Our garden range needs a light two-wheeled hand cart with bucket holders and a tool bag, so that home gardeners can take tools out and weeds back in one trip.
It is a low to middle priced product for garden centres and mail order, so cost matters at every step.

1. Volume: 20,000 a year.
2. Load: 20 kg in all. Up to 12 kg goes in the tool container, hand tools in the bag included, and up to 8 kg in the weed container. Nothing may bend for good.
3. Both containers hold at least 8 litres and lift out without tools.
4. Long-handled rakes and hoes stand upright, parked or on the move.
5. The bag has at least 12 pockets and takes 3 kg of hand tools.
6. Parked on level ground, the cart stands by itself, whichever container is filled or emptied first.
7. Parked empty on a 5 degree slope, facing any way, it stays upright and stays put.
8. Tipping the loaded cart back takes no more than 60 N at the handle.
9. Tipped back 30 degrees for wheeling, everything but the wheels clears the ground by at least 30 mm.
10. The top of the handle is 900 to 1,150 mm above the ground. Overall width is at most 450 mm, to pass between beds.
11. Empty mass is at most 4.5 kg.
12. It ships knocked down, with no piece longer than 600 mm. The customer puts it together by hand, without tools.
13. It lives outdoors in wet soil and sun. Use is from +5 to +40 °C, storage from -20 to +50 °C.

We have a general metalware works with cutting, forming, machining, joining and finishing. Regular suppliers cover castings, plastics, rubber, wood, wire goods, textiles, packaging and standard hardware.

---

**What the loads do to a parked cart**

1. **Three cases size the cart.** Parked with both bins full, the foot and leg work hardest. Parked with 8 kg behind only, the cart may fall backwards. Tipped for wheeling, the two wheels share about 250 N, 125 N each.

**One post carries everything**

2. **A single central tube, not a two-rail frame.** Two rails need cross members and twice the bends and welds. One post takes the containers fore and aft, and the long tools need only a ring on it. The lower tube is S355, 22 x 1.5 mm, bent into an L whose leg runs forward to the foot. With both bins full the moment about the axle is 120 N x 277 mm + 80 N x 34 mm + 6.7 Nm for the cart itself = 43 Nm. The leg sees no more than that: 43,000 / 464 mm³ = 93 N/mm², which leaves room for knocks.

3. **The wheels go under the rear load.** On a straight post, even one leaning forward 3.5 degrees, the rear load would act 76 to 84 mm behind the axle. That is at least 80 N x 76 mm = 6.1 Nm, against about 3 Nm holding the cart down, so it falls over. A longer leg doesn't help, since the cart tips about the axle. That lean already brings the middle of the rear bin about 24 mm forward. A crank of 60 mm would do for a load spread evenly, but 8 kg lying more than about 20 mm behind the bin's middle would still tip the cart. Two 35 degree bends therefore crank the post back 110 mm, and end below the lower hoop. Spread evenly in the bin, the load acts 26 to 34 mm ahead of the axle. Right against the back wall it pulls with 80 N x 53 mm = 4.2 Nm, against an estimated 6.7 Nm, or 5.1 Nm with the front bin and bag off.

4. **A wide foot in rubber shoes.** A 130 x 35 x 4 mm strip lies across the leg's end, 379 mm ahead of the axle. With its wheels downhill on 5 degrees, the empty cart pulls with 48 N x 0.087 = 4.2 N, and (6.7 - 1.4 Nm for the slope) / 379 mm = 14 N rests on the foot. To hold, the foot needs a friction of 0.3. Wet painted steel has about 0.15 and would let the cart roll from about 3 degrees; soft rubber has about 0.5 on wet paving. So a shoe is pushed onto each end of the foot, where a pip catches in a hole.

**A one-metre handle in a 600 mm carton**

5. **The post comes apart at mid-height.** A 25 x 1.2 mm handle tube slides 70 mm over the lower tube. The 0.6 mm of play between the bare tubes would let a plainly pinned handle rock about 4 mm at the grip (0.6 x 470 / 70). So the handle tube has a 3 mm slit, and two screws draw it tight. Closing the play takes 1.9 mm of the slit. The slit is in the side, where fore-and-aft bending stresses the tube least.

6. **The same two screws hold the rear hoop**, which saves a separate fixing. All four frame screws are M6 x 35 with square necks. The necks sit in square holes in the hoops, so a star knob tightens each one by hand.

**Open hoops instead of trays**

7. **Steel strip hoops, 45 x 2 mm.** The bins drop in and lift out, and an empty upper hoop holds long tools that stand in the round bin. The lower hoop is 252 mm across. An upper one of that size would let four heavy tools lean to one front corner and lift the far wheel. So the upper hoop is 126 mm across, which holds them nearer the post but takes a saddle and tools of its own.

8. **Folded saddles between hoop and post.** A flat band on a round tube would turn about its single screw. Each round hoop has a V-shaped saddle that cradles the tube. The lower hoop's screw carries about 120 N x 128 mm / 22.5 mm = 680 N.

9. **The rear hoop is braced against twisting.** With 80 N hanging at its far side, each side of the front band is twisted by 8 Nm. Beyond the saddle the strip alone takes this: 3 x 8,000 / (45 x 2²) = 133 N/mm² in shear, against about 205 at yield. The rear saddle has long wings that brace the band almost to its corners.

**Wheels that go on without tools**

10. **Two stub axles, not one through-bar.** With a through-bar the customer would have to fit at least one wheel, its clip and its cap. Here each wheel arrives complete on a 12 mm stub, which slides 45 mm into a cross tube and is clamped by an M8 knob screw. The screw's tip stands in a groove 1 mm deep. A knob slackened by half a turn backs off 0.63 mm, so the groove still catches it.

11. **150 mm wheels, 330 mm between tread middles.** The polypropylene hub has a soft tyre moulded on, and a cap keeps soil off the clip.

**Bins and bag**

12. **Moulded polypropylene bins with 1.6 mm walls.** They don't rust, and the volume carries the moulds. The rear bin hangs by its rim. The round bin rests on a flange, above which a channel holds the bag's 20 mm strap.

13. **A bag in two halves round the round bin.** Each half has two tiers of four pleated pockets, 16 in all, in coated polyester. Tape covers the panel edges against fraying.

**How each family is made**

- Tubes: saw, draw-bend, pierce or mill. Bend radii are about two diameters, and holes stay out of the bends.
- Axle tube: saw, mill a notch for the post and flats for two weld nuts, drill.
- Hoops: pierce and crop strip, roll or fold, butt weld. Each has one thickness and generous radii.
- Saddles: press and fold, then drill, because the holes run into the bends.
- Foot and collars: press from strip or sheet.
- Stubs: turn from weldable bar, weld on the collars, zinc plate all over, because a bare bearing length would rust.
- Bins, hubs, caps: injection mould with draft and even walls. The round bin's strap channel needs two slides.
- Tyres: mould over the hubs. Grips and shoes: mould on a core.
- Bag: cut flat with steel-rule dies, pleat, sew, bind.
- Bought: screws, knobs, weld nuts, washers, clips, tube plug, buckle, tapes.

**Order of assembly**

At the works:
1. Weld axle tube, nuts and foot to the lower tube, and saddles to the hoops. Powder coat with threads masked.
2. Press in the tube plug; push the grip onto the handle and the shoes onto the foot.
3. Put each tyred hub on its stub; add washer, clip and cap.
4. Tape the bag panels, sew them together and to the strap, and fit the buckle.

By the customer:
1. Slide in both wheels and tighten their knobs.
2. Fix the lower hoop.
3. Slide on the handle and fix it together with the rear hoop.
4. Fix the upper hoop.
5. Drop in the bins and buckle on the bag.

**Check against the brief**

- 1, volume: the processes suit 20,000 a year. Price: not costed; parts, moulds and labour must be added up before release.
- 2, load: to be tested. With 12 kg in front and 8 kg behind, the leg and the rear hoop stay below yield by the sums above. Nothing stops a user from putting all 20 kg in the rear bin, and that can bend its hoop. The bin must carry a mark of its 8 kg limit, which isn't in the model yet.
- 3, bins: met, about 11.5 and 9.5 litres. The round one must be tilted forward, and the rear one eased back, to pass the knobs.
- 4, long tools: met, held by the bin and by a hoop about 750 mm up. Take 12 kg as eight tools with 28 mm shafts, balanced 1.1 m up. Bunched together, their middle can stray 62 mm on the bin's floor and 15 mm the other way in the hoop. Their weight then acts 1.6 x 77 - 62 = 61 mm off centre, still about 40 mm inside the line from foot to wheel. Fewer tools can stray further, but weigh too little to lift a wheel.
- 5, pockets: 16, met. The 3 kg is to be tested.
- 6, standing on the level: met, even with the front bin off and 8 kg right against the rear bin's back wall, with 0.9 Nm in hand (5.1 - 4.2). With 8 kg spread evenly behind, a backward slope of about 8 degrees would tip it.
- 7, slope: met. Empty, it should stay upright to at least 15 degrees. There is no brake, but with its wheels downhill on 5 degrees the shoes need a friction of 0.3, or just under 0.4 with the front bin and bag off, and have about 0.5 on wet paving.
- 8, tipping: met with evenly filled bins, 43 Nm / 0.87 m = 49 N with both full and a foot against a wheel. Long tools that lean forward pull harder: the eight under 4 act up to 300 mm ahead of the axle, which makes 120 N x 300 mm + 2.7 Nm + 6.7 Nm = 45 Nm, or 52 N. A dense 12 kg lying more than about 80 mm ahead of the round bin's middle would take over 60 N. That stays open: if the buyer wants the limit kept there too, the round bin must sit nearer the axle or the handle must be longer.
- 9, clearance: met, about 40 mm under the tube's heel and 189 mm under the foot.
- 10, size: met, about 1,003 mm high and 374 mm wide.
- 11, mass: missed, about 4.8 kg. A 1.5 mm rear hoop would save weight, but its shear would rise to 237 N/mm², past yield. The small upper hoop already saves about 0.28 kg: will the buyer accept 4.8 kg?
- 12, packing: met. The longest rigid piece is the lower frame, about 543 mm along the post. Every customer fixing is a hand knob or the buckle. The upper hoop's screw has the least thread engaged, 5.6 mm.
- 13, weather: coated steel, zinc plated stubs and coated cloth suit it. Plain polypropylene turns brittle in sun and frost, so a UV-stabilised impact copolymer has to be specified. Sunlight and cold storage are to be tested.

**The cart is still too heavy**

The model that follows doesn't meet the 4.5 kg. The buyer's answer under 11 holds up its release.

design.py (build123d, millimetres) builds the pieces and their assembly, and ends with product, the parts list, where each made piece names the folder of its shop programs. Its other words: bodies: what moves as one, the first standing still; joins: how the copies of a body hold; joints: a tree, each at 0 in the pose drawn; rolls: how it runs on the floor; order: each copy with the way it comes from, and how far; show: about six seconds of the product at work; along: threaded on before the wire is fixed; in_place: wound, tied or threaded where it sits; carries: the load of its use; yearly: how many are made in a year; spec: the ratings, loads, sizes and flows of such a product; turn: leaves its place by turning.

FILE: design.py
"""Two-wheeled garden cart: a tubular post with three hoops, two bins and a tool belt."""
from itertools import pairwise
from math import cos, degrees, radians, sin, tan

from build123d import *


# Frame; heights are measured along the post
TUBE_D, BEND_R, HANDLE_D, HANDLE_R = 22, 45, 25, 50
LOWER_WALL, HANDLE_WALL = 1.5, 1.2
RAKE = 3.5  # the post leans forward, which steadies the parked cart against tipping back
FOOT_L, FOOT_W, FOOT_T, FOOT_Y = 130, 35, 4, -254
SHOE_L, SHOE_T, SHOE_STRETCH = 40, 3, 0.2  # rubber shoes on the foot's ends keep the parked cart from rolling away
LEG_L = 275  # from the post to the front end of the lower tube
LEG_Z = SHOE_T + FOOT_T + TUBE_D / 2
SETBACK = 110  # the wheels are set back under the rear bin, whose load would otherwise tip the parked cart
CRANK_Z, CRANK_ANGLE = 122, 35  # behind the round bin the post is cranked back to the axle
DRAIN_D, DRAIN_AT = 5, 55  # under the leg, from its end
JOINT_Z = 473  # the lower end of the handle tube, which slides over the lower tube
OVERLAP, SLIT_W, SLIT_L = 70, 3, 110  # a slit in its left side lets the two knobs draw it tight
HANDLE_BEND_Z, HANDLE_ANGLE, HANDLE_L = 869, 45, 162
HOLE_D, SCREW_L = 6.6, 35  # medium clearance for M6
CUP_D, CUP_H, NECK_W, NECK_L = 14, 3.3, 6.4, 3  # cup head and square neck of ISO 8678 M6
SQUARE, SQUARE_R = 6.8, 0.5  # square holes in the hoops keep the screws from turning
PLUG_HEAD, PLUG_L, PLUG_STEM, PLUG_BORE, PLUG_RIB_T = 3, 14, 16, 13, 0.8
PLUG_RIB_D = TUBE_D - 2 * LOWER_WALL + 0.08  # as squeezed in the tube

# Grip
GRIP_L, GRIP_D, GRIP_BORE, GRIP_END = 125, 32, 24, 3.5
FLANGE_D, FLANGE_T, POMMEL_D = 45, 3.5, 37
PAD_FROM, PAD_PITCH, PAD_RINGS, PAD_ROWS, PAD_GROOVE, PAD_FLUTE_R = 15, 24, 5, 6, 0.8, 3  # pads beyond the first ring
PIP_D, PIP_H, PIP_BACK = 6, 1.2, 20  # two pips catch in a cross hole near the tube's end and hold a wet grip

# Hoops
BAND_W, BAND_T = 45, 2
HOOP_R, TOOL_HOOP_R = 126, 63  # the upper hoop is small, to hold long tools near the post
HOOP_Z = (344, 765)  # middles of the lower and upper hoop
SADDLE_W, SADDLE_T, SADDLE_BEND, SADDLE_DROP = 40, 2, 3, 2.5
SADDLE_RIDGE, SADDLE_FLANK, SADDLE_WING, SADDLE_LAND, SADDLE_LAND_AT = 8, 45, 30, 12, 19
TOOL_WING, TOOL_LAND_AT = 43, 32  # steeper, to reach the smaller hoop
SADDLE_HOLE = 9.5  # clears the corners of a screw's neck
POST_DS, HOOP_RS = (TUBE_D, HANDLE_D), (HOOP_R, TOOL_HOOP_R)  # at the lower and upper hoop
HOOP_Y = [-(r + SADDLE_T + d / 2) for r, d in zip(HOOP_RS, POST_DS)]
HEAD_GAPS = (0.2, 0.41)  # the flat underside of a screw's head bridges the curve of each hoop
REAR_W, REAR_D, REAR_R, REAR_Z = 230, 200, 24, 510
REAR_HEEL = 75  # the rear saddle's wings brace the band against twisting, out to its corners
SEAM_W, SEAM_DEPTH = 1, 0.15  # the line left by the butt weld that closes the rear hoop
REAR_Y = HANDLE_D / 2 + SADDLE_T + REAR_D / 2
JOINT_PITCH = 28
JOINT_SCREWS_Z = (REAR_Z - JOINT_PITCH / 2, REAR_Z + JOINT_PITCH / 2)

# Bins; z = 0 is the face that rests on the hoop
BIN_WALL, BIN_GAP, BOX_GAP = 1.6, 3, 3.6  # the gaps to the hoops clear the screw heads
BIN_PLAY, CENTRING_H = 1, 10  # a neck or ribs centre each bin, so that it can't slip off its hoop
BIN_EDGE, ROOT_R, RIM_OVER = 8, 0.8, 0.5
BIN_DEPTH, BIN_TAPER, BIN_BAND, BIN_LIP_R, BIN_LIP_H = 260, 2.5, 25, 127, 2.5
BAND_R, LEDGE_R, LEDGE_T = 125, 127, 2  # a flange under the top band rests on the hoop, and carries the belt's strap
BOX_DEPTH, BOX_TAPER, RIM_H, RIM_R = 268, 3, 8, 3
RIB_T, RIB_PITCH, RIBS = 1.2, 32, 6  # ribs under the rim

# Wheels; z = 0 is the middle of the tread, +z is outboard
WHEEL_D, WHEEL_W, WHEEL_X = 150, 38, 165
TREAD_T, SHOULDER_R, GROOVES, GROOVE_PITCH, GROOVE_W, GROOVE_DEPTH = 5.5, 3, 5, 5.2, 2.4, 2
HUB_R, HUB_W, HUB_WALL, HUB_RIBS, HUB_RIB_T = WHEEL_D / 2 - TREAD_T, 33, 2.5, 6, 1.7
BOSS_D, BOSS_OUT, BORE_D = 18, 10.5, 12.25
CAP_R, CAP_CROWN, CAP_WALL, CAP_PLAY = 67.5, 3, 1.8, 0.3
CAP_SCREW_R, CAP_BOSS_D, CAP_PILOT, CAP_HOLE = 39, 7.5, 2.8, 3.9
DRAFT = 1

# Axle
AXLE_D, AXLE_WALL, AXLE_L, AXLE_NOTCH = 20, 3.7, 140, 2.5
STUB_D, STUB_IN, STUB_CHAMFER = 12, 45, 1
COLLAR_D, COLLAR_T, COLLAR_HOLE = 22, 2.5, 12.1
END_PLAY, WASHER_T, CLIP_D, CLIP_T, CLIP_GROOVE, CLIP_LAND = 0.4, 2.5, 10, 1.2, 1.3, 4  # groove for DIN 6799 10
STUB_X = AXLE_L / 2 - STUB_IN
WASHER_X = WHEEL_X + BOSS_OUT + END_PLAY
CLIP_AT = WASHER_X + WASHER_T - STUB_X
STUB_L = CLIP_AT + CLIP_GROOVE + CLIP_LAND
CLAMP_X, CLAMP_TILT = 55, 30
NUT_AF, NUT_H, PILOT_D, PILOT_H = 14, 5.6, 10.4, 0.9  # weld nut DIN 929 M8
NUT_SEAT, NUT_SEAT_L, CLAMP_HOLE = 7.5, 18, 10.5  # its flat, from the tube's axis, and the hole for its pilot
CATCH_D, CATCH_W, CATCH_R = 10, 12, 2.5  # the screw's tip stands in this groove, so that a slack knob still keeps the wheel on
STUB_SHIFT = (AXLE_D - STUB_D) / 2 - AXLE_WALL  # the screw holds the stub against the far wall
AXLE_OFF = (TUBE_D + AXLE_D) / 2 - AXLE_NOTCH  # from the middle of the post
AXLE_Z = WHEEL_D / 2 + STUB_SHIFT * sin(radians(CLAMP_TILT + RAKE))
AXLE_Y = SETBACK + AXLE_OFF / cos(radians(RAKE)) - (AXLE_Z - LEG_Z) * tan(radians(RAKE))
STUB_Y, STUB_Z = AXLE_Y - STUB_SHIFT * cos(radians(CLAMP_TILT + RAKE)), WHEEL_D / 2

# Star knobs
POST_KNOB_D, WHEEL_KNOB_D = 25, 32
KNOB_H, KNOB_HEAD, KNOB_BOSS, KNOB_LOBES, KNOB_SCALLOP = 13, 7, 13, 7, 1.7
KNOB_THREAD, KNOB_STUD, KNOB_TIP = 11, 14, 0.8

# Tool belt, about the axis of the round bin; z = 0 is the top of the lower hoop
CLOTH_T, STRAP_T, STRAP_W = 0.5, 2, 20
BUCKLE_AT, BUCKLE_ARC, BUCKLE_W, BUCKLE_T, BAR_D = 59, 21, 26, 7, 4
STRAP_GAP, STRAP_LEAD = 19, 2  # the angle over which the strap leaves the bin, and its straight run from there to a bar
STRAP_ENDS = (193, 36), (190, 65)  # angle and length folded back over a bar: the end that is sewn down, and the tail to pull
APRON_ARC, APRON_GAP, BELT_TURN = 139, 18, -11
STRAP_R = BAND_R + STRAP_T
YOKE_R, YOKE_ARC, YOKE_Z, APRON_Z, APRON_LEAN = STRAP_R + CLOTH_T, 135, -48, -204, 4.5
SEAM_ANGLES, END_FLAT, CORNER_R = (-57, -33.5, 0, 33.5, 57), 26, 25  # the apron lies flat under each seam
CREST_R, FRONT_TURN = 55, 7  # the fold in the middle of each pocket, and the angle at which its front falls toward it
INNER_Z, OUTER_Z, INNER_PLEAT, OUTER_PLEAT = -17, -44, 20, 36  # the mouths of the two tiers, and the cloth that a pleat takes at the upper
# The pleats run out at the bottom, where all three plies lie together in the binding and are sewn through
PLEAT_FACES = (65, 2, 0.6), (28, 1, 0.4)  # angle, width at the bottom, share of the pleat
PLEAT_FOLDS, PLEAT_ROOT, SEAM_SPREAD = (2, 0.6, 0.6), 1.6, 4
END_SPREAD, END_PLEAT = -14, 4  # the end pleats slant out over the rounded corners, and take more cloth
BINDING_W, HEM_W = 10, 9  # the hems are tapes folded over the edges, not the cloth itself turned over
TIER_LIFT = {0: 0, INNER_PLEAT: 1.1, OUTER_PLEAT: 1.8}  # by its pleat: how far a panel rides out at the top over the tapes behind it
# A panel: its pleat, the layers of cloth under it, its bottom and top, and how far its ends stand out
APRON, INNER_TIER, OUTER_TIER = (0, 0, APRON_Z, INNER_Z, 0), (INNER_PLEAT, 1, APRON_Z, INNER_Z, 0), (OUTER_PLEAT, 2, APRON_Z, OUTER_Z, 0)

UP = (Align.CENTER, Align.CENTER, Align.MIN)


def slope(angle):
    return tan(radians(angle))


def bent_tube(d, wall, corners, radius, holes):
    """A tube along corners (y, z), with cross holes at the heights given."""
    with BuildPart() as tube:
        with BuildLine(Plane.YZ) as path:
            FilletPolyline(corners, radius=radius)
        with BuildSketch(Plane(path.line @ 0, x_dir=(1, 0, 0), z_dir=path.line % 0)):
            Circle(d / 2)
            Circle(d / 2 - wall, mode=Mode.SUBTRACT)
        sweep(path=path.line)
        with BuildSketch(Plane.XZ), Locations([(0, z) for z in holes]):
            Circle(HOLE_D / 2)
        extrude(amount=d, both=True, mode=Mode.SUBTRACT)
    return tube.part


POST = Pos(0, 0, LEG_Z) * Rot(RAKE, 0, 0) * Pos(0, 0, -LEG_Z)
LEG_END = Pos(0, 0, LEG_Z) * Rot(-RAKE, 0, 0) * Pos(0, -LEG_L, 0)
HEEL = Pos(0, 0, LEG_Z) * Rot(-RAKE, 0, 0) * Pos(0, SETBACK, 0)
HANDLE_END = Pos(0, 0, HANDLE_BEND_Z) * Rot(-HANDLE_ANGLE, 0, 0) * Pos(0, 0, HANDLE_L)


def lower_corners():
    """The corners (y, z) of the lower tube: its front end, its heel, the two of the crank, and its top."""
    end, heel = LEG_END.position, HEEL.position
    return [(end.Y, end.Z), (heel.Y, heel.Z), (heel.Y, CRANK_Z), (0, CRANK_Z + heel.Y / slope(CRANK_ANGLE)), (0, JOINT_Z + OVERLAP)]


def make_lower_tube():
    with BuildPart() as tube:
        add(bent_tube(TUBE_D, LOWER_WALL, lower_corners(), BEND_R, (HOOP_Z[0], *JOINT_SCREWS_Z)))
        with Locations(LEG_END * Pos(0, DRAIN_AT, -TUBE_D)):
            Cylinder(DRAIN_D / 2, TUBE_D, align=UP, mode=Mode.SUBTRACT)
    return tube.part


def make_handle_tube():
    corners = [(0, JOINT_Z), (0, HANDLE_BEND_Z), (HANDLE_END.position.Y, HANDLE_END.position.Z)]
    with BuildPart() as tube:
        add(bent_tube(HANDLE_D, HANDLE_WALL, corners, HANDLE_R, (*JOINT_SCREWS_Z, HOOP_Z[1])))
        with Locations(HANDLE_END * Pos(0, 0, -PIP_BACK)):
            Cylinder(HOLE_D / 2, 2 * HANDLE_D, rotation=(90, 0, 0), mode=Mode.SUBTRACT)
        with BuildSketch(Plane.YZ), Locations((0, JOINT_Z)):
            SlotOverall(2 * SLIT_L, SLIT_W, rotation=90)
        extrude(amount=-HANDLE_D, mode=Mode.SUBTRACT)
    return tube.part


def make_axle_tube():
    with BuildPart() as axle:
        with BuildSketch(Plane.YZ):
            Circle(AXLE_D / 2)
            Circle(AXLE_D / 2 - AXLE_WALL, mode=Mode.SUBTRACT)
        extrude(amount=AXLE_L / 2, both=True)
        with Locations((0, -AXLE_OFF)):
            Cylinder(TUBE_D / 2, 2 * AXLE_D, mode=Mode.SUBTRACT)
        with Locations(Rot(CLAMP_TILT - 90, 0, 0)), GridLocations(2 * CLAMP_X, 0, 2, 1):
            Cylinder(CLAMP_HOLE / 2, AXLE_D, align=UP, mode=Mode.SUBTRACT)
            with Locations((0, 0, NUT_SEAT)):
                Box(NUT_SEAT_L, AXLE_D, AXLE_D, align=UP, mode=Mode.SUBTRACT)
    return axle.part


def make_foot():
    with BuildPart() as foot:
        Box(FOOT_L, FOOT_W, FOOT_T, align=UP)
        with GridLocations(FOOT_L - 2 * PIP_BACK, 0, 2, 1):
            Hole(HOLE_D / 2)
    return foot.part


def make_shoe():
    """A rubber pocket for one end of the foot; x = 0 is its open end, and a pip in it catches in the foot's hole."""
    low = (Align.MIN, Align.CENTER, Align.MIN)
    with BuildPart() as shoe:
        Box(SHOE_L, FOOT_W + 2 * SHOE_T, FOOT_T + 2 * SHOE_T, align=low)
        fillet(shoe.edges().filter_by(Axis.Z).group_by(Axis.X)[-1], SHOE_T)
        with Locations((0, 0, SHOE_T + SHOE_STRETCH)):
            Box(SHOE_L - SHOE_T, FOOT_W - 2 * SHOE_STRETCH, FOOT_T - 2 * SHOE_STRETCH, align=low, mode=Mode.SUBTRACT)
        with Locations((SHOE_L - SHOE_T - PIP_BACK, 0, SHOE_T)):
            Cone(PIP_D / 2, PIP_D / 2 - PIP_H, PIP_H + SHOE_STRETCH, align=UP)
    return shoe.part


def make_grip():
    with BuildPart() as grip:
        with BuildSketch(Plane.XZ) as outline:
            for d, z, h in (FLANGE_D, 0, FLANGE_T), (GRIP_D, 0, GRIP_L), (POMMEL_D, GRIP_L - GRIP_END, GRIP_END):
                with Locations((0, z)):
                    Rectangle(d / 2, h, align=Align.MIN)
            fillet(outline.vertices().filter_by(lambda v: v.X > 1), 1.2)
            Rectangle(GRIP_BORE / 2, GRIP_L - GRIP_END, align=Align.MIN, mode=Mode.SUBTRACT)
            with Locations([(GRIP_D / 2 + PAD_GROOVE, PAD_FROM + k * PAD_PITCH) for k in range(PAD_RINGS)]):
                Circle(2 * PAD_GROOVE, mode=Mode.SUBTRACT)
        revolve(axis=Axis.Z)
        with BuildSketch(Plane.XY.offset(PAD_FROM)), PolarLocations(GRIP_D / 2 + PAD_FLUTE_R - 0.75 * PAD_GROOVE, PAD_ROWS, 30):
            Circle(PAD_FLUTE_R)
        extrude(amount=(PAD_RINGS - 1) * PAD_PITCH, mode=Mode.SUBTRACT)
        with Locations((0, 0, GRIP_L - GRIP_END - PIP_BACK)), PolarLocations(GRIP_BORE / 2 - PIP_H, 2, 90):
            Cone(PIP_D / 2 - PIP_H, PIP_D / 2, PIP_H + 0.2, rotation=(0, 90, 0), align=UP)
    return grip.part


def rolled_hoop(r):
    with BuildPart() as hoop:
        with BuildSketch():
            Circle(r)
            Circle(r - BAND_T, mode=Mode.SUBTRACT)
        extrude(amount=BAND_W / 2, both=True)
        with BuildSketch(Plane.XZ):
            RectangleRounded(SQUARE, SQUARE, SQUARE_R)
        extrude(amount=-2 * r, mode=Mode.SUBTRACT)
    return hoop.part


def make_round_hoop():
    return rolled_hoop(HOOP_R)


def make_tool_hoop():
    return rolled_hoop(TOOL_HOOP_R)


def cradle(d):
    """The corners of the seat and of the flank that touch a tube of diameter d; the hoop lies below y = 0."""
    seat = Vector((d + SADDLE_T) / 2 * slope(SADDLE_FLANK / 2), SADDLE_T / 2)
    return seat, seat + Vector(SADDLE_RIDGE / slope(SADDLE_FLANK), SADDLE_RIDGE)


def saddle_corners(d, r, wing_at, land_at):
    """Half the middle of the strip: the seat, a flank, and a wing that runs down to a land on a hoop of radius r."""
    seat, ridge = cradle(d)
    wing, land = (Vector(1, 0).rotate(Axis.Z, -a) for a in (wing_at, land_at))
    out = land.rotate(Axis.Z, 90)
    heel = ridge + wing * (r + seat.Y - (ridge + (0, r)).dot(out)) / wing.dot(out)
    return [seat, ridge, heel, heel + land * SADDLE_LAND]


def rear_saddle_corners():
    return [*cradle(HANDLE_D), *(Vector(x, SADDLE_T / 2) for x in (REAR_HEEL, REAR_HEEL + SADDLE_LAND))]


def folded_saddle(half, width, holes):
    with BuildPart() as saddle:
        with BuildSketch():
            with BuildLine():
                FilletPolyline([Vector(-p.X, p.Y) for p in half[::-1]] + half, radius=SADDLE_BEND + SADDLE_T / 2)
            trace(line_width=SADDLE_T)
        extrude(amount=width / 2, both=True)
        with BuildSketch(Plane.XZ), Locations([(0, z) for z in holes]):
            Circle(SADDLE_HOLE / 2)
        extrude(amount=SADDLE_RIDGE, both=True, mode=Mode.SUBTRACT)
    return saddle.part


def make_saddle():
    return folded_saddle(saddle_corners(TUBE_D, HOOP_R, SADDLE_WING, SADDLE_LAND_AT), SADDLE_W, [SADDLE_DROP])


def make_tool_saddle():
    return folded_saddle(saddle_corners(HANDLE_D, TOOL_HOOP_R, TOOL_WING, TOOL_LAND_AT), SADDLE_W, [SADDLE_DROP])


def make_rear_saddle():
    return folded_saddle(rear_saddle_corners(), BAND_W, [-JOINT_PITCH / 2, JOINT_PITCH / 2])


def make_rear_hoop():
    with BuildPart() as hoop:
        with BuildSketch():
            RectangleRounded(REAR_W, REAR_D, REAR_R)
            offset(amount=-BAND_T, mode=Mode.SUBTRACT)
            with Locations((REAR_W / 2, 0)):
                Rectangle(2 * SEAM_DEPTH, SEAM_W, mode=Mode.SUBTRACT)
        extrude(amount=BAND_W / 2, both=True)
        with BuildSketch(Plane.XZ), GridLocations(0, JOINT_PITCH, 1, 2):
            RectangleRounded(SQUARE, SQUARE, SQUARE_R)
        extrude(amount=REAR_D, mode=Mode.SUBTRACT)
    return hoop.part


def make_round_bin():
    neck, top = HOOP_R - BAND_T - BIN_PLAY, HOOP_R - BAND_T - BIN_GAP
    lip_z, mouth = BIN_BAND - BIN_LIP_H, BAND_R - BIN_WALL
    side = [(top - z * slope(BIN_TAPER), -z) for z in (BIN_DEPTH, 1.5 * CENTRING_H)] + [(neck - CENTRING_H * slope(DRAFT), -CENTRING_H), (neck, 0)]
    with BuildPart() as tub:
        with BuildSketch(Plane.XZ) as wall:
            Polygon((0, -BIN_DEPTH), *side, (LEDGE_R, 0), (LEDGE_R, LEDGE_T), (BAND_R, LEDGE_T), (BAND_R, lip_z), (BIN_LIP_R, lip_z),
                    (BIN_LIP_R - 0.1, BIN_BAND), (mouth, BIN_BAND), (mouth - BIN_BAND * slope(DRAFT), BIN_WALL), (neck - BIN_WALL, BIN_WALL),
                    *[(r - BIN_WALL, max(z, BIN_WALL - BIN_DEPTH)) for r, z in side[2::-1]], (0, BIN_WALL - BIN_DEPTH), align=None)
            for z, r in (-BIN_DEPTH, BIN_EDGE), (BIN_WALL - BIN_DEPTH, BIN_EDGE - BIN_WALL), (BIN_BAND, 2 * ROOT_R), (BIN_WALL, 0.75 * ROOT_R):
                fillet(wall.vertices().filter_by(lambda v: v.X > 1 and abs(v.Y - z) < 0.01), r)
        revolve(axis=Axis.Z)
    return tub.part


def tapered(grow, z, height, taper, edge_r):
    """A block on the rear hoop's outline, grown all round at z, that narrows to its far face, where the edge is rounded."""
    with BuildPart() as block:
        with BuildSketch(Plane.XY.offset(z)):
            RectangleRounded(REAR_W + 2 * grow, REAR_D + 2 * grow, REAR_R + grow)
        shrunk = grow - abs(height) * slope(taper)
        with BuildSketch(Plane.XY.offset(z + height)):
            RectangleRounded(REAR_W + 2 * shrunk, REAR_D + 2 * shrunk, REAR_R + (grow if height < 0 else shrunk))
        loft(ruled=True)
        fillet(block.edges().group_by(Axis.Z)[-1 if height > 0 else 0], edge_r)
    return block.part


def rib_blade(rim, guide):
    """Two opposite ribs: they stiffen the rim, and run on below it to a lead-in."""
    with BuildPart() as blade:
        for z, width in (0, guide), (-CENTRING_H / 2, guide - 0.2), (-1.5 * CENTRING_H, guide - 3 * BOX_GAP):
            with BuildSketch(Plane.XY.offset(z)):
                Rectangle(RIB_T + 2 * z * slope(DRAFT), width)
        loft(ruled=True)
        Box(RIB_T, rim, RIM_H - BIN_WALL, align=UP)
    return blade.part


def make_rear_bin():
    wall = -BAND_T - BOX_GAP + RIM_H * slope(BOX_TAPER)
    with BuildPart() as box:
        add(tapered(RIM_OVER, 0, RIM_H, 2, RIM_R))
        add(tapered(RIM_OVER - BIN_WALL, 0, RIM_H - BIN_WALL, 2, RIM_R - BIN_WALL), mode=Mode.SUBTRACT)
        add(tapered(wall, RIM_H, -RIM_H - BOX_DEPTH, BOX_TAPER, BIN_EDGE))
        for turn, width in (0, REAR_D), (90, REAR_W):
            with Locations(Rot(0, 0, turn)), GridLocations(RIB_PITCH, 0, RIBS, 1):
                add(rib_blade(width + 2 * RIM_OVER - BIN_WALL, width - 2 * (BAND_T + BIN_PLAY)))
        add(tapered(wall - BIN_WALL, RIM_H, BIN_WALL - RIM_H - BOX_DEPTH, BOX_TAPER, BIN_EDGE - BIN_WALL), mode=Mode.SUBTRACT)
    return box.part

def make_stub_axle():
    with BuildPart() as stub:
        Cylinder(STUB_D / 2, STUB_L, align=UP)
        chamfer(stub.edges().filter_by(GeomType.CIRCLE), STUB_CHAMFER)
        with BuildSketch(Plane.XY.offset(CLIP_AT)):
            Circle(STUB_D)
            Circle(CLIP_D / 2, mode=Mode.SUBTRACT)
        extrude(amount=CLIP_GROOVE, mode=Mode.SUBTRACT)
        with BuildSketch(Plane.XZ), Locations((CATCH_D / 2, CLAMP_X - STUB_X)):
            RectangleRounded(STUB_D, CATCH_W, CATCH_R, align=(Align.MIN, Align.CENTER))
        revolve(axis=Axis.Z, mode=Mode.SUBTRACT)
    return stub.part


def ring(d, hole, h):
    with BuildPart() as part:
        Cylinder(d / 2, h, align=UP)
        Hole(hole / 2)
    return part.part


def make_collar():
    return ring(COLLAR_D, COLLAR_HOLE, COLLAR_T)


def make_hub():
    web, half, bore = HUB_WALL / 2, HUB_W / 2, BORE_D / 2
    rim_in, lean = HUB_R - HUB_WALL, half * slope(DRAFT)
    with BuildPart() as hub:
        with BuildSketch(Plane.XZ) as section:
            Polygon((HUB_R, 0), (HUB_R - lean, half), (rim_in, half), (rim_in - lean, web), (BOSS_D / 2, web),
                    (BOSS_D / 2 - lean / 2, BOSS_OUT), (bore + BOSS_OUT / 100, BOSS_OUT), (bore, 0),
                    (bore + WHEEL_W / 200, -WHEEL_W / 2), (BOSS_D / 2 - lean, -WHEEL_W / 2),
                    (BOSS_D / 2, -web), (rim_in - lean, -web), (rim_in, -half), (HUB_R - lean, -half), align=None)
            fillet(section.vertices().filter_by(lambda v: abs(abs(v.Y) - web) < 0.01), ROOT_R)
        revolve(axis=Axis.Z)
        with BuildPart(mode=Mode.PRIVATE) as rib:
            with BuildSketch(Plane.YZ.offset(BOSS_D / 2 - 1)):
                Trapezoid(HUB_RIB_T, half - 2, 90 - DRAFT, rotation=180, align=(Align.CENTER, Align.MIN))
            extrude(amount=HUB_R - web - BOSS_D / 2 + 1)
        with PolarLocations(0, HUB_RIBS, 180 / HUB_RIBS):
            add(rib.part)
        with GridLocations(2 * CAP_SCREW_R, 0, 2, 1):
            Hole(CAP_HOLE / 2)
    return hub.part


def make_tyre():
    with BuildPart() as tyre:
        with BuildSketch(Plane.XZ) as section:
            with Locations((CAP_R + CAP_PLAY, 0)):
                Rectangle(WHEEL_D / 2 - CAP_R - CAP_PLAY, WHEEL_W, align=(Align.MIN, Align.CENTER))
            fillet(section.vertices().group_by(Axis.X)[-1], SHOULDER_R)
            with Locations((WHEEL_D / 2, 0)), GridLocations(0, GROOVE_PITCH, 1, GROOVES):
                Trapezoid(GROOVE_W, GROOVE_DEPTH, 75, rotation=90, align=(Align.CENTER, Align.MIN), mode=Mode.SUBTRACT)
        revolve(axis=Axis.Z)
        add(make_hub(), mode=Mode.SUBTRACT)
    return tyre.part

def make_wheel_cap():
    face = WHEEL_W / 2
    with BuildPart() as cap:
        with BuildSketch(Plane.XZ):
            with BuildLine():
                outer = TangentArc((0, face + CAP_CROWN), (CAP_R - 0.1, face), tangent=(1, 0))
                inner = TangentArc((0, face + CAP_CROWN - CAP_WALL), (CAP_R - CAP_WALL - 0.1, face - CAP_WALL), tangent=(1, 0))
                Polyline(outer @ 1, (CAP_R, HUB_W / 2), (CAP_R - CAP_WALL, HUB_W / 2), inner @ 1)
                Line(outer @ 0, inner @ 0)
            make_face()
        revolve(axis=Axis.Z)
        boss_h = face + CAP_CROWN / 2 - HUB_WALL / 2 - 0.5
        with Locations((0, 0, HUB_WALL / 2)), GridLocations(2 * CAP_SCREW_R, 0, 2, 1):
            Cone(CAP_BOSS_D / 2 - 0.2, CAP_BOSS_D / 2, boss_h, align=UP)
            Cone(CAP_PILOT / 2, CAP_PILOT / 2 - 0.15, boss_h - 1, align=UP, mode=Mode.SUBTRACT)
    return cap.part


def straight_band(r, t, z0, z1, arc):
    """A band from radius r outward, through an arc that is centred on +x."""
    with BuildPart() as band:
        with BuildSketch(Plane.XZ.rotated((0, 0, -arc / 2))), Locations((r, z0)):
            Rectangle(t, z1 - z0, align=Align.MIN)
        revolve(axis=Axis.Z, revolution_arc=arc)
    return band.part


def apron_r(z):
    """The inside of the apron, which falls from the yoke's bound lower edge toward the bin."""
    return YOKE_R + 2 * CLOTH_T + (z - YOKE_Z + CLOTH_T) * slope(APRON_LEAN)


def make_strap():
    with BuildPart() as strap:
        with BuildSketch(Plane.XY.offset(LEDGE_T)):
            with BuildLine():
                girth = CenterArc((0, 0), BAND_R + STRAP_T / 2, STRAP_GAP / 2, 360 - STRAP_GAP)
                for at, way, (angle, length) in zip((0, 1), (-1, 1), STRAP_ENDS):
                    lead = Line(girth @ at, girth @ at + (girth % at) * way * STRAP_LEAD)
                    fold = JernArc(lead @ 1, lead % 1, (BAR_D + STRAP_T) / 2, -way * angle)
                    Line(fold @ 1, fold @ 1 + (fold % 1) * length)
            trace(line_width=STRAP_T)
        extrude(amount=STRAP_W, dir=(0, 0, 1))
    return strap.part


def make_yoke():
    return straight_band(YOKE_R, CLOTH_T, YOKE_Z, LEDGE_T + STRAP_W, YOKE_ARC)


def pleat_corners(z, pleat, seam, way):
    """The folds of a pleat that rises anticlockwise (way 1) or clockwise from a seam, and the way on along the pocket's front."""
    up = (z - APRON_Z) / (INNER_Z - APRON_Z)
    spread, pleat = (END_SPREAD, pleat + END_PLEAT) if way * seam == SEAM_ANGLES[0] else (SEAM_SPREAD, pleat)
    corners = [Vector(apron_r(z) + CLOTH_T, PLEAT_ROOT + up * spread, z)]
    for angle, width, share in PLEAT_FACES:
        corners.append(corners[-1] + Vector(0, width + up * share * pleat).rotate(Axis.Z, -angle))
    return [Vector(p.X, way * p.Y, p.Z).rotate(Axis.Z, seam) for p in corners], Vector(0, way).rotate(Axis.Z, seam + way * FRONT_TURN)


def cloth_row(z, pleat, layers, ends):
    """The corners and the radii of the folds at height z, so many layers of cloth out from the apron's back."""
    r, out = (apron_r(z) + CLOTH_T, (layers - 1) * CLOTH_T) if pleat else (apron_r(z), layers * CLOTH_T)
    corners, radii = [Vector(r, -END_FLAT - ends, z).rotate(Axis.Z, SEAM_ANGLES[0])], []
    for a, b in pairwise(SEAM_ANGLES):
        if pleat:
            (left, on), (right, back) = pleat_corners(z, pleat, a, 1), pleat_corners(z, pleat, b, -1)
            corners += [*left, left[-1] + on * (right[-1] - left[-1]).cross(back).Z / on.cross(back).Z, *right[::-1]]
            radii += [*PLEAT_FOLDS, CREST_R, *PLEAT_FOLDS[::-1]]
        else:
            corners.append(Vector(r / cos(radians(b - a) / 2), 0, z).rotate(Axis.Z, (a + b) / 2))
            radii.append(CREST_R)
    corners.append(Vector(r, END_FLAT + ends, z).rotate(Axis.Z, SEAM_ANGLES[-1]))
    normals = [(b - a).normalized().rotate(Axis.Z, -90) for a, b in pairwise(corners)]
    lift = TIER_LIFT[pleat] * (z - APRON_Z) / (INNER_Z - APRON_Z)
    corners = [p + (a + b) * (out + lift) / (1 + a.dot(b)) for p, (a, b) in zip(corners, pairwise([normals[0], *normals, normals[-1]]))]
    return corners, [radius + (out if a.cross(b).Z > 0 else -out) for radius, (a, b) in zip(radii, pairwise(normals))]


def cloth(back, face, bottom, top, ends, corner_r):
    """All that lies between a back and a face, each given by its pleat and its layer."""
    with BuildPart() as body:
        for z in bottom, top:
            with BuildSketch(Plane.XY.offset(z)):
                with BuildLine():
                    rows = [cloth_row(z, *side, ends) for side in (back, face)]
                    a, b = [FilletPolyline([(p.X, p.Y) for p in corners], radius=radii) for corners, radii in rows]
                    Line(a @ 0, b @ 0)
                    Line(a @ 1, b @ 1)
                make_face()
        loft(ruled=True)
        if corner_r:
            with BuildPart(mode=Mode.PRIVATE) as corner:
                with BuildSketch(Plane.YZ.rotated((0, 0, SEAM_ANGLES[-1]))), Locations((END_FLAT + ends - corner_r, bottom + corner_r)):
                    Rectangle(2 * corner_r, 2 * corner_r, align=(Align.MIN, Align.MAX))
                    Circle(corner_r, mode=Mode.SUBTRACT)
                extrude(amount=2 * HOOP_R)
                mirror(about=Plane.XZ)
            add(corner.part, mode=Mode.SUBTRACT)
    return body.part


def panel(pleat, layers, bottom, top, ends, corner_r=CORNER_R):
    return cloth((pleat, layers), (pleat, layers + 1), bottom, top, ends, corner_r)


def make_apron():
    return panel(*APRON)


def make_inner_pockets():
    return panel(*INNER_TIER)


def make_outer_pockets():
    return panel(*OUTER_TIER)


def make_hem(pleat, layers, bottom, top, ends):
    """A tape folded over the top edge of a panel, from the binding on one side to that on the other."""
    with BuildPart() as tape:
        add(cloth((pleat, layers - 1), (pleat, layers + 2), top - HEM_W, top + CLOTH_T, ends - BINDING_W, 0))
        add(panel(pleat, layers, bottom, top, ends, 0), mode=Mode.SUBTRACT)
    return tape.part


def make_yoke_binding():
    """A tape folded round all four edges of the yoke."""
    def plies(skin, edge):
        return straight_band(YOKE_R - skin, CLOTH_T + 2 * skin, YOKE_Z - edge, LEDGE_T + STRAP_W + edge, YOKE_ARC + 2 * degrees(edge / YOKE_R))

    with BuildPart() as tape:
        add(plies(CLOTH_T, CLOTH_T))
        add(make_yoke(), mode=Mode.SUBTRACT)
        add(plies(2 * CLOTH_T, -HEM_W), mode=Mode.SUBTRACT)
    return tape.part


def make_binding():
    """A tape folded round the sides and the bottom of the three plies, and turned in over their top corners."""
    def plies(skin, edge, top):
        return cloth((0, -skin), (OUTER_PLEAT, 3 + skin), APRON_Z - edge, top, edge, CORNER_R + edge)

    with BuildPart() as tape:
        add(plies(1, CLOTH_T, INNER_Z + CLOTH_T))
        add(plies(0, 0, INNER_Z), mode=Mode.SUBTRACT)
        add(plies(1.5, -BINDING_W, INNER_Z + 2), mode=Mode.SUBTRACT)
    return tape.part


def make_buckle():
    z, r = LEDGE_T + (STRAP_W - BUCKLE_W) / 2, STRAP_R + 0.2
    with BuildPart() as buckle:
        add(straight_band(r, BUCKLE_T, z, z + BUCKLE_W, BUCKLE_ARC))
        with Locations((r, 0, z), (r, 0, z + BUCKLE_W)):
            Cylinder(5, 4 * BUCKLE_T, rotation=(0, 90, 0), mode=Mode.SUBTRACT)
        with Locations([Rot(0, 0, s * STRAP_GAP / 2) * Pos(STRAP_R + BAR_D / 2, -s * STRAP_LEAD, LEDGE_T - 0.5) for s in (1, -1)]):
            Box(2 * BUCKLE_T, 2 * (BAR_D + STRAP_T) - 2, STRAP_W + 1, align=UP, mode=Mode.SUBTRACT)
            Cylinder(BAR_D / 2, STRAP_W + 1, align=UP)
    return buckle.part


def make_plug():
    with BuildPart() as plug:
        Cylinder(TUBE_D / 2, PLUG_HEAD, align=UP)
        fillet(plug.edges().sort_by(Axis.Z)[-1], 2)
        with Locations((0, 0, -PLUG_L)):
            add(ring(PLUG_STEM, PLUG_BORE, PLUG_L))
        with Locations([(0, 0, -PLUG_L * k / 3) for k in (1, 2, 3)]):
            add(ring(PLUG_RIB_D, PLUG_BORE, PLUG_RIB_T))
    return plug.part


def hexagon(af, h):
    with BuildPart() as part:
        with BuildSketch():
            RegularPolygon(af / 2, 6, major_radius=False)
        extrude(amount=h)
    return part.part


def star_knob(d):
    with BuildPart() as knob:
        with BuildSketch(Plane.XY.offset(KNOB_H)) as head:
            Circle(d / 2)
            with PolarLocations(d / 2 + KNOB_SCALLOP / 2, KNOB_LOBES):
                Circle(1.5 * KNOB_SCALLOP, mode=Mode.SUBTRACT)
            fillet(head.vertices(), 3)
        extrude(amount=-KNOB_HEAD)
        fillet(knob.edges().group_by(Axis.Z)[-1], 2)
        Cylinder(KNOB_BOSS / 2, KNOB_H, align=UP)
    return knob.part


def make_post_knob():
    with BuildPart() as knob:
        add(star_knob(POST_KNOB_D))
        Cylinder(3, KNOB_THREAD, align=UP, mode=Mode.SUBTRACT)
    return knob.part


def make_wheel_knob():
    with BuildPart() as knob:
        add(star_knob(WHEEL_KNOB_D))
        with Locations((0, 0, -KNOB_STUD)):
            Cylinder(4, KNOB_STUD, align=UP)
        chamfer(knob.edges().sort_by(Axis.Z)[0], KNOB_TIP)
    return knob.part


def make_weld_nut():
    with BuildPart() as nut:
        add(hexagon(NUT_AF, NUT_H))
        Cylinder(PILOT_D / 2, 2 * PILOT_H)
        Hole(4)
    return nut.part


def make_post_screw():
    with BuildPart() as screw:
        with BuildSketch(Plane.XZ):
            with BuildLine():
                cup = TangentArc((0, CUP_H), (CUP_D / 2, 0.5), tangent=(1, 0))
                Polyline(cup @ 1, (CUP_D / 2, 0), (3, 0), (3, -SCREW_L), (0, -SCREW_L), cup @ 0)
            make_face()
        revolve(axis=Axis.Z)
        Box(NECK_W, NECK_W, NECK_L, align=(Align.CENTER, Align.CENTER, Align.MAX))
    return screw.part


def make_screw(d, length, head_d, head_h, socket):
    with BuildPart() as screw:
        Cylinder(head_d / 2, head_h, align=UP)
        fillet(screw.edges().sort_by(Axis.Z)[-1], 0.85 * head_h)
        with Locations((0, 0, head_h / 3)):
            add(hexagon(socket, head_h), mode=Mode.SUBTRACT)
        with Locations((0, 0, -length)):
            Cylinder(d / 2, length, align=UP)
    return screw.part


def make_clip():
    with BuildPart() as clip:
        add(ring(2 * CLIP_D, CLIP_D, CLIP_T))
        Box(2 * CLIP_D, 0.83 * CLIP_D, 4 * CLIP_T, align=(Align.MIN, Align.CENTER, Align.CENTER), mode=Mode.SUBTRACT)
    return clip.part


if __name__ == "__main__":
    forward, backward = Rot(90, 0, 0), Rot(-90, 0, 0)
    hoops = [POST * Pos(0, y, z) for y, z in zip(HOOP_Y, HOOP_Z)]
    seat = hoops[0] * Pos(0, 0, BAND_W / 2)
    axle = Pos(0, AXLE_Y, AXLE_Z) * Rot(RAKE, 0, 0)
    clamps = [axle * Pos(x, 0, 0) * Rot(CLAMP_TILT - 90, 0, 0) for x in (CLAMP_X, -CLAMP_X)]
    sides = [Pos(0, STUB_Y, STUB_Z) * Rot(0, turn, 0) for turn in (90, -90)]
    wheels = [s * Pos(0, 0, WHEEL_X) for s in sides]
    collars = (AXLE_L / 2, WHEEL_X - WHEEL_W / 2 - END_PLAY - COLLAR_T)
    heads = [Pos(0, y + r - BAND_T - gap, z) * forward for y, z, r, gap in zip(HOOP_Y, HOOP_Z, HOOP_RS, HEAD_GAPS)] + [Pos(0, REAR_Y - REAR_D / 2 + BAND_T, z) * backward for z in JOINT_SCREWS_Z]
    knobs = [Pos(0, d / 2, z) * backward for d, z in zip(POST_DS, HOOP_Z)] + [Pos(0, -HANDLE_D / 2, z) * forward for z in JOINT_SCREWS_Z]
    aprons = [seat * Rot(0, 0, BELT_TURN - 90 + s * (APRON_GAP + APRON_ARC) / 2) for s in (1, -1)]
    shoe, stub, collar = make_shoe(), make_stub_axle(), make_collar()
    hub, tyre, cap, post_knob, wheel_knob = make_hub(), make_tyre(), make_wheel_cap(), make_post_knob(), make_wheel_knob()
    yoke, apron, inner, outer, binding = make_yoke(), make_apron(), make_inner_pockets(), make_outer_pockets(), make_binding()
    yoke_binding, apron_hem, inner_hem, hem = make_yoke_binding(), make_hem(*APRON), make_hem(*INNER_TIER), make_hem(*OUTER_TIER)
    assembly = Compound(children=[
        POST * make_lower_tube(),  # Lower tube-1
        axle * make_axle_tube(),  # Axle tube-1
        *[c * Pos(0, 0, NUT_SEAT) * make_weld_nut() for c in clamps],  # Weld nut
        Pos(0, FOOT_Y, SHOE_T) * make_foot(),  # Foot-1
        *[Pos(0, FOOT_Y, 0) * Rot(0, 0, turn) * Pos(FOOT_L / 2 + SHOE_T - SHOE_L, 0, 0) * shoe for turn in (0, 180)],  # Shoe
        Pos(0, -LEG_L, LEG_Z) * forward * make_plug(),  # Tube plug-1
        POST * make_handle_tube(),  # Handle tube-1
        POST * HANDLE_END * Pos(0, 0, GRIP_END - GRIP_L) * make_grip(),  # Grip-1
        hoops[0] * make_round_hoop(),  # Round hoop-1
        hoops[1] * make_tool_hoop(),  # Tool hoop-1
        hoops[0] * Pos(0, HOOP_R, -SADDLE_DROP) * make_saddle(),  # Saddle-1
        hoops[1] * Pos(0, TOOL_HOOP_R, -SADDLE_DROP) * make_tool_saddle(),  # Tool saddle-1
        POST * Pos(0, REAR_Y, REAR_Z) * make_rear_hoop(),  # Rear hoop-1
        POST * Pos(0, REAR_Y - REAR_D / 2, REAR_Z) * Rot(0, 0, 180) * make_rear_saddle(),  # Rear saddle-1
        *[POST * h * make_post_screw() for h in heads],  # Post screw
        *[POST * k * post_knob for k in knobs],  # Post knob
        *[c * Pos(0, 0, CATCH_D / 2 - STUB_SHIFT + KNOB_STUD) * wheel_knob for c in clamps],  # Wheel knob
        *[s * Pos(0, 0, STUB_X) * stub for s in sides],  # Stub axle
        *[s * Pos(0, 0, x) * collar for s in sides for x in collars],  # Collar
        *[w * hub for w in wheels],  # Hub
        *[w * tyre for w in wheels],  # Tyre
        *[w * cap for w in wheels],  # Wheel cap
        *[w * Pos(x, 0, -HUB_WALL / 2) * Rot(180, 0, 0) * make_screw(3.5, 13, 6.6, 2.9, 2.5) for w in wheels for x in (CAP_SCREW_R, -CAP_SCREW_R)],  # Cap screw
        *[s * Pos(0, 0, WASHER_X) * ring(24, 13, WASHER_T) for s in sides],  # Washer
        *[s * Pos(0, 0, STUB_X + CLIP_AT + 0.05) * make_clip() for s in sides],  # Clip
        seat * make_round_bin(),  # Round bin-1
        POST * Pos(0, REAR_Y, REAR_Z + BAND_W / 2) * make_rear_bin(),  # Rear bin-1
        seat * Rot(0, 0, BUCKLE_AT) * make_strap(),  # Strap-1
        seat * Rot(0, 0, BUCKLE_AT) * make_buckle(),  # Buckle-1
        *[a * yoke for a in aprons],  # Yoke
        *[a * apron for a in aprons],  # Apron
        *[a * inner for a in aprons],  # Inner pockets
        *[a * outer for a in aprons],  # Outer pockets
        *[a * yoke_binding for a in aprons],  # Yoke binding
        *[a * apron_hem for a in aprons],  # Apron hem
        *[a * inner_hem for a in aprons],  # Inner hem
        *[a * hem for a in aprons],  # Pocket hem
        *[a * binding for a in aprons],  # Binding
    ])

GREEN, DARK_GREEN, BLACK = "#7ac142", "#356b42", "#161616"
RATED_LOAD, ROUND_LOAD, REAR_LOAD, BELT_LOAD = 200, 120, 80, 30  # N: in all, in the round bin, in the rear bin, and in the pockets
PAIR, SIDES = (1, 2), ((1, "right"), (2, "left"))
SEAMS = (("Apron", "Yoke"), ("Inner pockets", "Apron"), ("Outer pockets", "Inner pockets"), ("Pocket hem", "Outer pockets"),
         ("Binding", "Apron"), ("Binding", "Inner pockets"), ("Binding", "Outer pockets"),
         ("Yoke binding", "Yoke"), ("Apron", "Yoke binding"), ("Apron hem", "Apron"), ("Inner hem", "Inner pockets"))


def raked(angle, length=1):
    """A way that rises by the angle from straight back, as seen from the post."""
    return [0, length * cos(radians(angle + RAKE)), length * sin(radians(angle + RAKE))]


BACK, ABOVE, FRONT, CLAMP_WAY, GRIP_WAY = (raked(a) for a in (0, 90, 180, CLAMP_TILT, 90 - HANDLE_ANGLE))


def made(name, material, finish):
    return {name: {"folder": name.lower().replace(" ", "_"), "material": material, "finish": finish}}


def tape(name, width, colour):
    return {name: {"bought": f"polyester binding tape, {width} mm, from the roll", "material": "fabric", "finish": f"{colour} fabric"}}


def both(name):
    return [f"{name}-{k}" for k in PAIR]


def put(copies, way=None, travel=50):
    step = {"put": [copies] if isinstance(copies, str) else copies}
    return {**step, "from": way, "travel": travel} if way else step


def wheel_copies(k):
    return [f"Hub-{k}", f"Tyre-{k}", f"Wheel cap-{k}", f"Cap screw-{2 * k - 1}", f"Cap screw-{2 * k}"]


def wheel_steps(k):
    out, inward = (3 - 2 * k, 0, 0), (2 * k - 3, 0, 0)
    return [{"group": f"tyred hub {k}", "steps": [put(f"Hub-{k}"), put(f"Tyre-{k}", out)]}, {"group": f"wheel {k}", "steps": [
        put(f"Stub axle-{k}"),
        put(f"Collar-{2 * k - 1}", inward, 60),
        put(f"Collar-{2 * k}", out, 60),
        put(f"@tyred hub {k}", out, 60),
        put(f"Washer-{k}", out),
        put(f"Clip-{k}", (0, 0, 3 - 2 * k), 20),
        put(f"Wheel cap-{k}", out),
        put(wheel_copies(k)[3:], inward)]},
        put(f"@wheel {k}", out, STUB_IN + 20)]


def belt_steps(k):
    """Each panel gets its tape, and is then sewn on."""
    return [step for name, edge in (("Yoke", "Yoke binding"), ("Apron", "Apron hem"), ("Inner pockets", "Inner hem"), ("Outer pockets", "Pocket hem"))
            for step in ({"group": f"{name} {k}", "steps": [put(f"{name}-{k}"), put(f"{edge}-{k}", ABOVE, 100)]},
                         put(f"@{name} {k}", (3 - 2 * k, 0, 0), 100))]

def hoop_steps(k, hoop, saddle):
    return [{"group": f"hoop {k}", "steps": [put(hoop), put(saddle, BACK)]},
            put(f"@hoop {k}", FRONT),
            put(f"Post screw-{k}", FRONT),
            put(f"Post knob-{k}", BACK)]


product = {
    "name": "Garden cart with two bins and a tool belt",
    "yearly": 20000,
    "pieces": {
        **made("Lower tube", "structural steel S355", f"{GREEN} paint"),
        **made("Handle tube", "structural steel S355", f"{GREEN} paint"),
        **made("Axle tube", "structural steel S355", f"{GREEN} paint"),
        **made("Foot", "mild steel S235", f"{GREEN} paint"),
        **made("Shoe", "TPE", "black rubber"),
        **made("Round hoop", "structural steel S355", f"{GREEN} paint"),
        **made("Tool hoop", "structural steel S355", f"{GREEN} paint"),
        **made("Saddle", "structural steel S355", f"{GREEN} paint"),
        **made("Tool saddle", "structural steel S355", f"{GREEN} paint"),
        **made("Rear hoop", "structural steel S355", f"{BLACK} paint"),
        **made("Rear saddle", "structural steel S355", f"{BLACK} paint"),
        **made("Stub axle", "structural steel S355", "zinc steel"),
        **made("Collar", "mild steel S235", "zinc steel"),
        **made("Grip", "TPE", "black rubber"),
        **made("Hub", "PP", f"{BLACK} plastic"),
        **made("Tyre", "TPE", "black rubber"),
        **made("Wheel cap", "PP", f"{GREEN} plastic"),
        **made("Round bin", "PP", f"{BLACK} plastic"),
        **made("Rear bin", "PP", f"{BLACK} plastic"),
        **made("Strap", "fabric", "black fabric"),
        **made("Yoke", "fabric", "black fabric"),
        **made("Apron", "fabric", "black fabric"),
        **made("Inner pockets", "fabric", "black fabric"),
        **made("Outer pockets", "fabric", f"{DARK_GREEN} fabric"),
        **tape("Pocket hem", 20, DARK_GREEN),
        **tape("Inner hem", 20, "black"),
        **tape("Apron hem", 20, "black"),
        **tape("Yoke binding", 20, "black"),
        **tape("Binding", 25, "black"),
        "Post screw": {"bought": "cup head square neck bolt ISO 8678 M6 x 35, 8.8", "material": "bolt steel 23MnB4", "finish": "zinc steel",
                       "threads": [{"male": True, "d": 6, "pitch": 1, "from": [0, 0, 18 - SCREW_L], "to": [0, 0, -SCREW_L]}]},
        "Cap screw": {"bought": "TAPPING 3.5x13"},
        "Washer": {"bought": "ISO7089 M12"},
        "Clip": {"bought": "DIN6799 10", "finish": "zinc steel"},
        "Weld nut": {"bought": "hexagon weld nut DIN 929 M8, unplated", "material": "mild steel S235", "finish": f"{GREEN} paint",
                     "threads": [{"male": False, "d": 8, "pitch": 1.25, "from": [0, 0, -PILOT_H], "to": [0, 0, NUT_H]}]},
        "Post knob": {"bought": "star knob, 25 mm, with M6 brass insert", "material": "PA6", "finish": f"{BLACK} plastic", "grams": 7,
                      "threads": [{"male": False, "d": 6, "pitch": 1, "from": [0, 0, 0], "to": [0, 0, KNOB_THREAD]}]},
        "Wheel knob": {"bought": "star knob screw, 32 mm, M8 x 14, with locking patch", "material": "mild steel S235", "finish": f"{BLACK} plastic", "grams": 16,
                       "threads": [{"male": True, "d": 8, "pitch": 1.25, "from": [0, 0, 0], "to": [0, 0, -KNOB_STUD]}]},
        "Tube plug": {"bought": "ribbed plug for 22 mm tube", "material": "LDPE", "finish": f"{BLACK} plastic"},
        "Buckle": {"bought": "curved side-release buckle for 20 mm webbing", "material": "acetal (POM)", "finish": f"{BLACK} plastic"},
    },
    "bodies": {"frame": ["Lower tube-1"], **{f"{side} wheel": wheel_copies(k) for k, side in SIDES}},

    "joins": [
        # MIG welds: a 3 mm fillet all round the axle tube's notch, one across the end of each land of a saddle,
        # and one on each collar, on the side that faces the other collar
        *[[copy, "Lower tube-1", "weld"] for copy in ("Axle tube-1", "Foot-1")],
        *[[f"Weld nut-{k}", "Axle tube-1", "weld"] for k in PAIR],
        ["Saddle-1", "Round hoop-1", "weld"],
        ["Tool saddle-1", "Tool hoop-1", "weld"],
        ["Rear saddle-1", "Rear hoop-1", "weld"],
        *[[f"Collar-{2 * k - n}", f"Stub axle-{k}", "weld"] for k in PAIR for n in (1, 0)],
        ["Tube plug-1", "Lower tube-1", "press"],
        *[[copy, "Foot-1", "press"] for copy in both("Shoe")],  # stretched on, until the pips drop into the foot's holes
        ["Grip-1", "Handle tube-1", "press"],  # stretched on, until its pips drop into the tube's holes
        *[[f"Tyre-{k}", f"Hub-{k}", "overmould"] for k in PAIR],
        *[[f"Clip-{k}", f"Stub axle-{k}", "snap"] for k in PAIR],
        ["Round bin-1", "Round hoop-1", "rests"],
        ["Rear bin-1", "Rear hoop-1", "rests"],
        ["Strap-1", "Round bin-1", "tie"],  # it lies on the bin's flange, buckled and drawn tight, not knotted
        ["Buckle-1", "Strap-1", "sew"],  # one end is sewn round a bar; the other is threaded round the second and can be set
        *[[copy, "Strap-1", "sew"] for copy in both("Yoke") + both("Yoke binding")],
        *[[f"{a}-{k}", f"{b}-{k}", "sew"] for k in PAIR for a, b in SEAMS],
    ],
    "joints": [{"name": f"{side} wheel", "type": "hinge", "on": "frame", "moves": f"{side} wheel",
                "at": [WHEEL_X * (3 - 2 * k), STUB_Y, STUB_Z], "axis": [1, 0, 0]} for k, side in SIDES],
    "rolls": {"along": [0, 1, 0], "wheels": [[f"{side} wheel", f"Tyre-{k}"] for k, side in SIDES]},
    "carries": [{"on": ["Round bin-1", "Rear bin-1"], "newtons": RATED_LOAD}, {"on": ["Round bin-1"], "newtons": ROUND_LOAD},
                {"on": ["Rear bin-1"], "newtons": REAR_LOAD}, {"on": both("Inner pockets"), "newtons": BELT_LOAD}],
    "order": [
        put("Lower tube-1"),
        put("Axle tube-1", BACK),
        put(both("Weld nut"), CLAMP_WAY),
        put("Foot-1", (0, 0, -1)),
        put("Tube plug-1", (0, -1, 0)),
        put("Shoe-1", (1, 0, 0)),
        put("Shoe-2", (-1, 0, 0)),
        *[step for k in PAIR for step in wheel_steps(k)],
        put(both("Wheel knob"), CLAMP_WAY),
        *hoop_steps(1, "Round hoop-1", "Saddle-1"),
        {"group": "handle", "steps": [put("Handle tube-1"), put("Grip-1", GRIP_WAY, GRIP_L + 10)]},
        put("@handle", ABOVE, OVERLAP + 20),
        {"group": "rear hoop", "steps": [put("Rear hoop-1"), put("Rear saddle-1", FRONT)]},
        put("@rear hoop", BACK),
        {"put": ["Post screw-3", "Post screw-4"], "path": [raked(0, 60), raked(90, 80)]},
        put(["Post knob-3", "Post knob-4"], FRONT),
        *hoop_steps(2, "Tool hoop-1", "Tool saddle-1"),
        # the bins go in and out with all knobs in place: the rear one is eased back, the round one tilted forward as it rises
        {"put": ["Rear bin-1"], "path": [raked(90, 200), raked(0, 13), raked(90, 75), raked(0, 300)]},
        {"put": ["Round bin-1"], "turn": {"at": list((POST * Pos(0, HOOP_Y[0] - 500, HOOP_Z[0] - BAND_W / 2)).position), "axis": [1, 0, 0], "angle": 5.5},
         "path": [raked(98, 255), raked(180, 300)]},
        put("Buckle-1", (0.5, 0.9, 0), 20),
        {"group": "belt", "steps": [
            put("Strap-1"),
            *[step for k in PAIR for step in belt_steps(k)],
            put(both("Binding"), raked(-90), 200)]},
        {"put": ["@belt"], "in_place": "wound"},
    ],
    "show": [{"move": {"roll": 600}, "seconds": 3}, {"move": {"roll": 0}, "seconds": 3}],
    "spec": {"grams": 4500, "size": [370, None, 1000]},
}
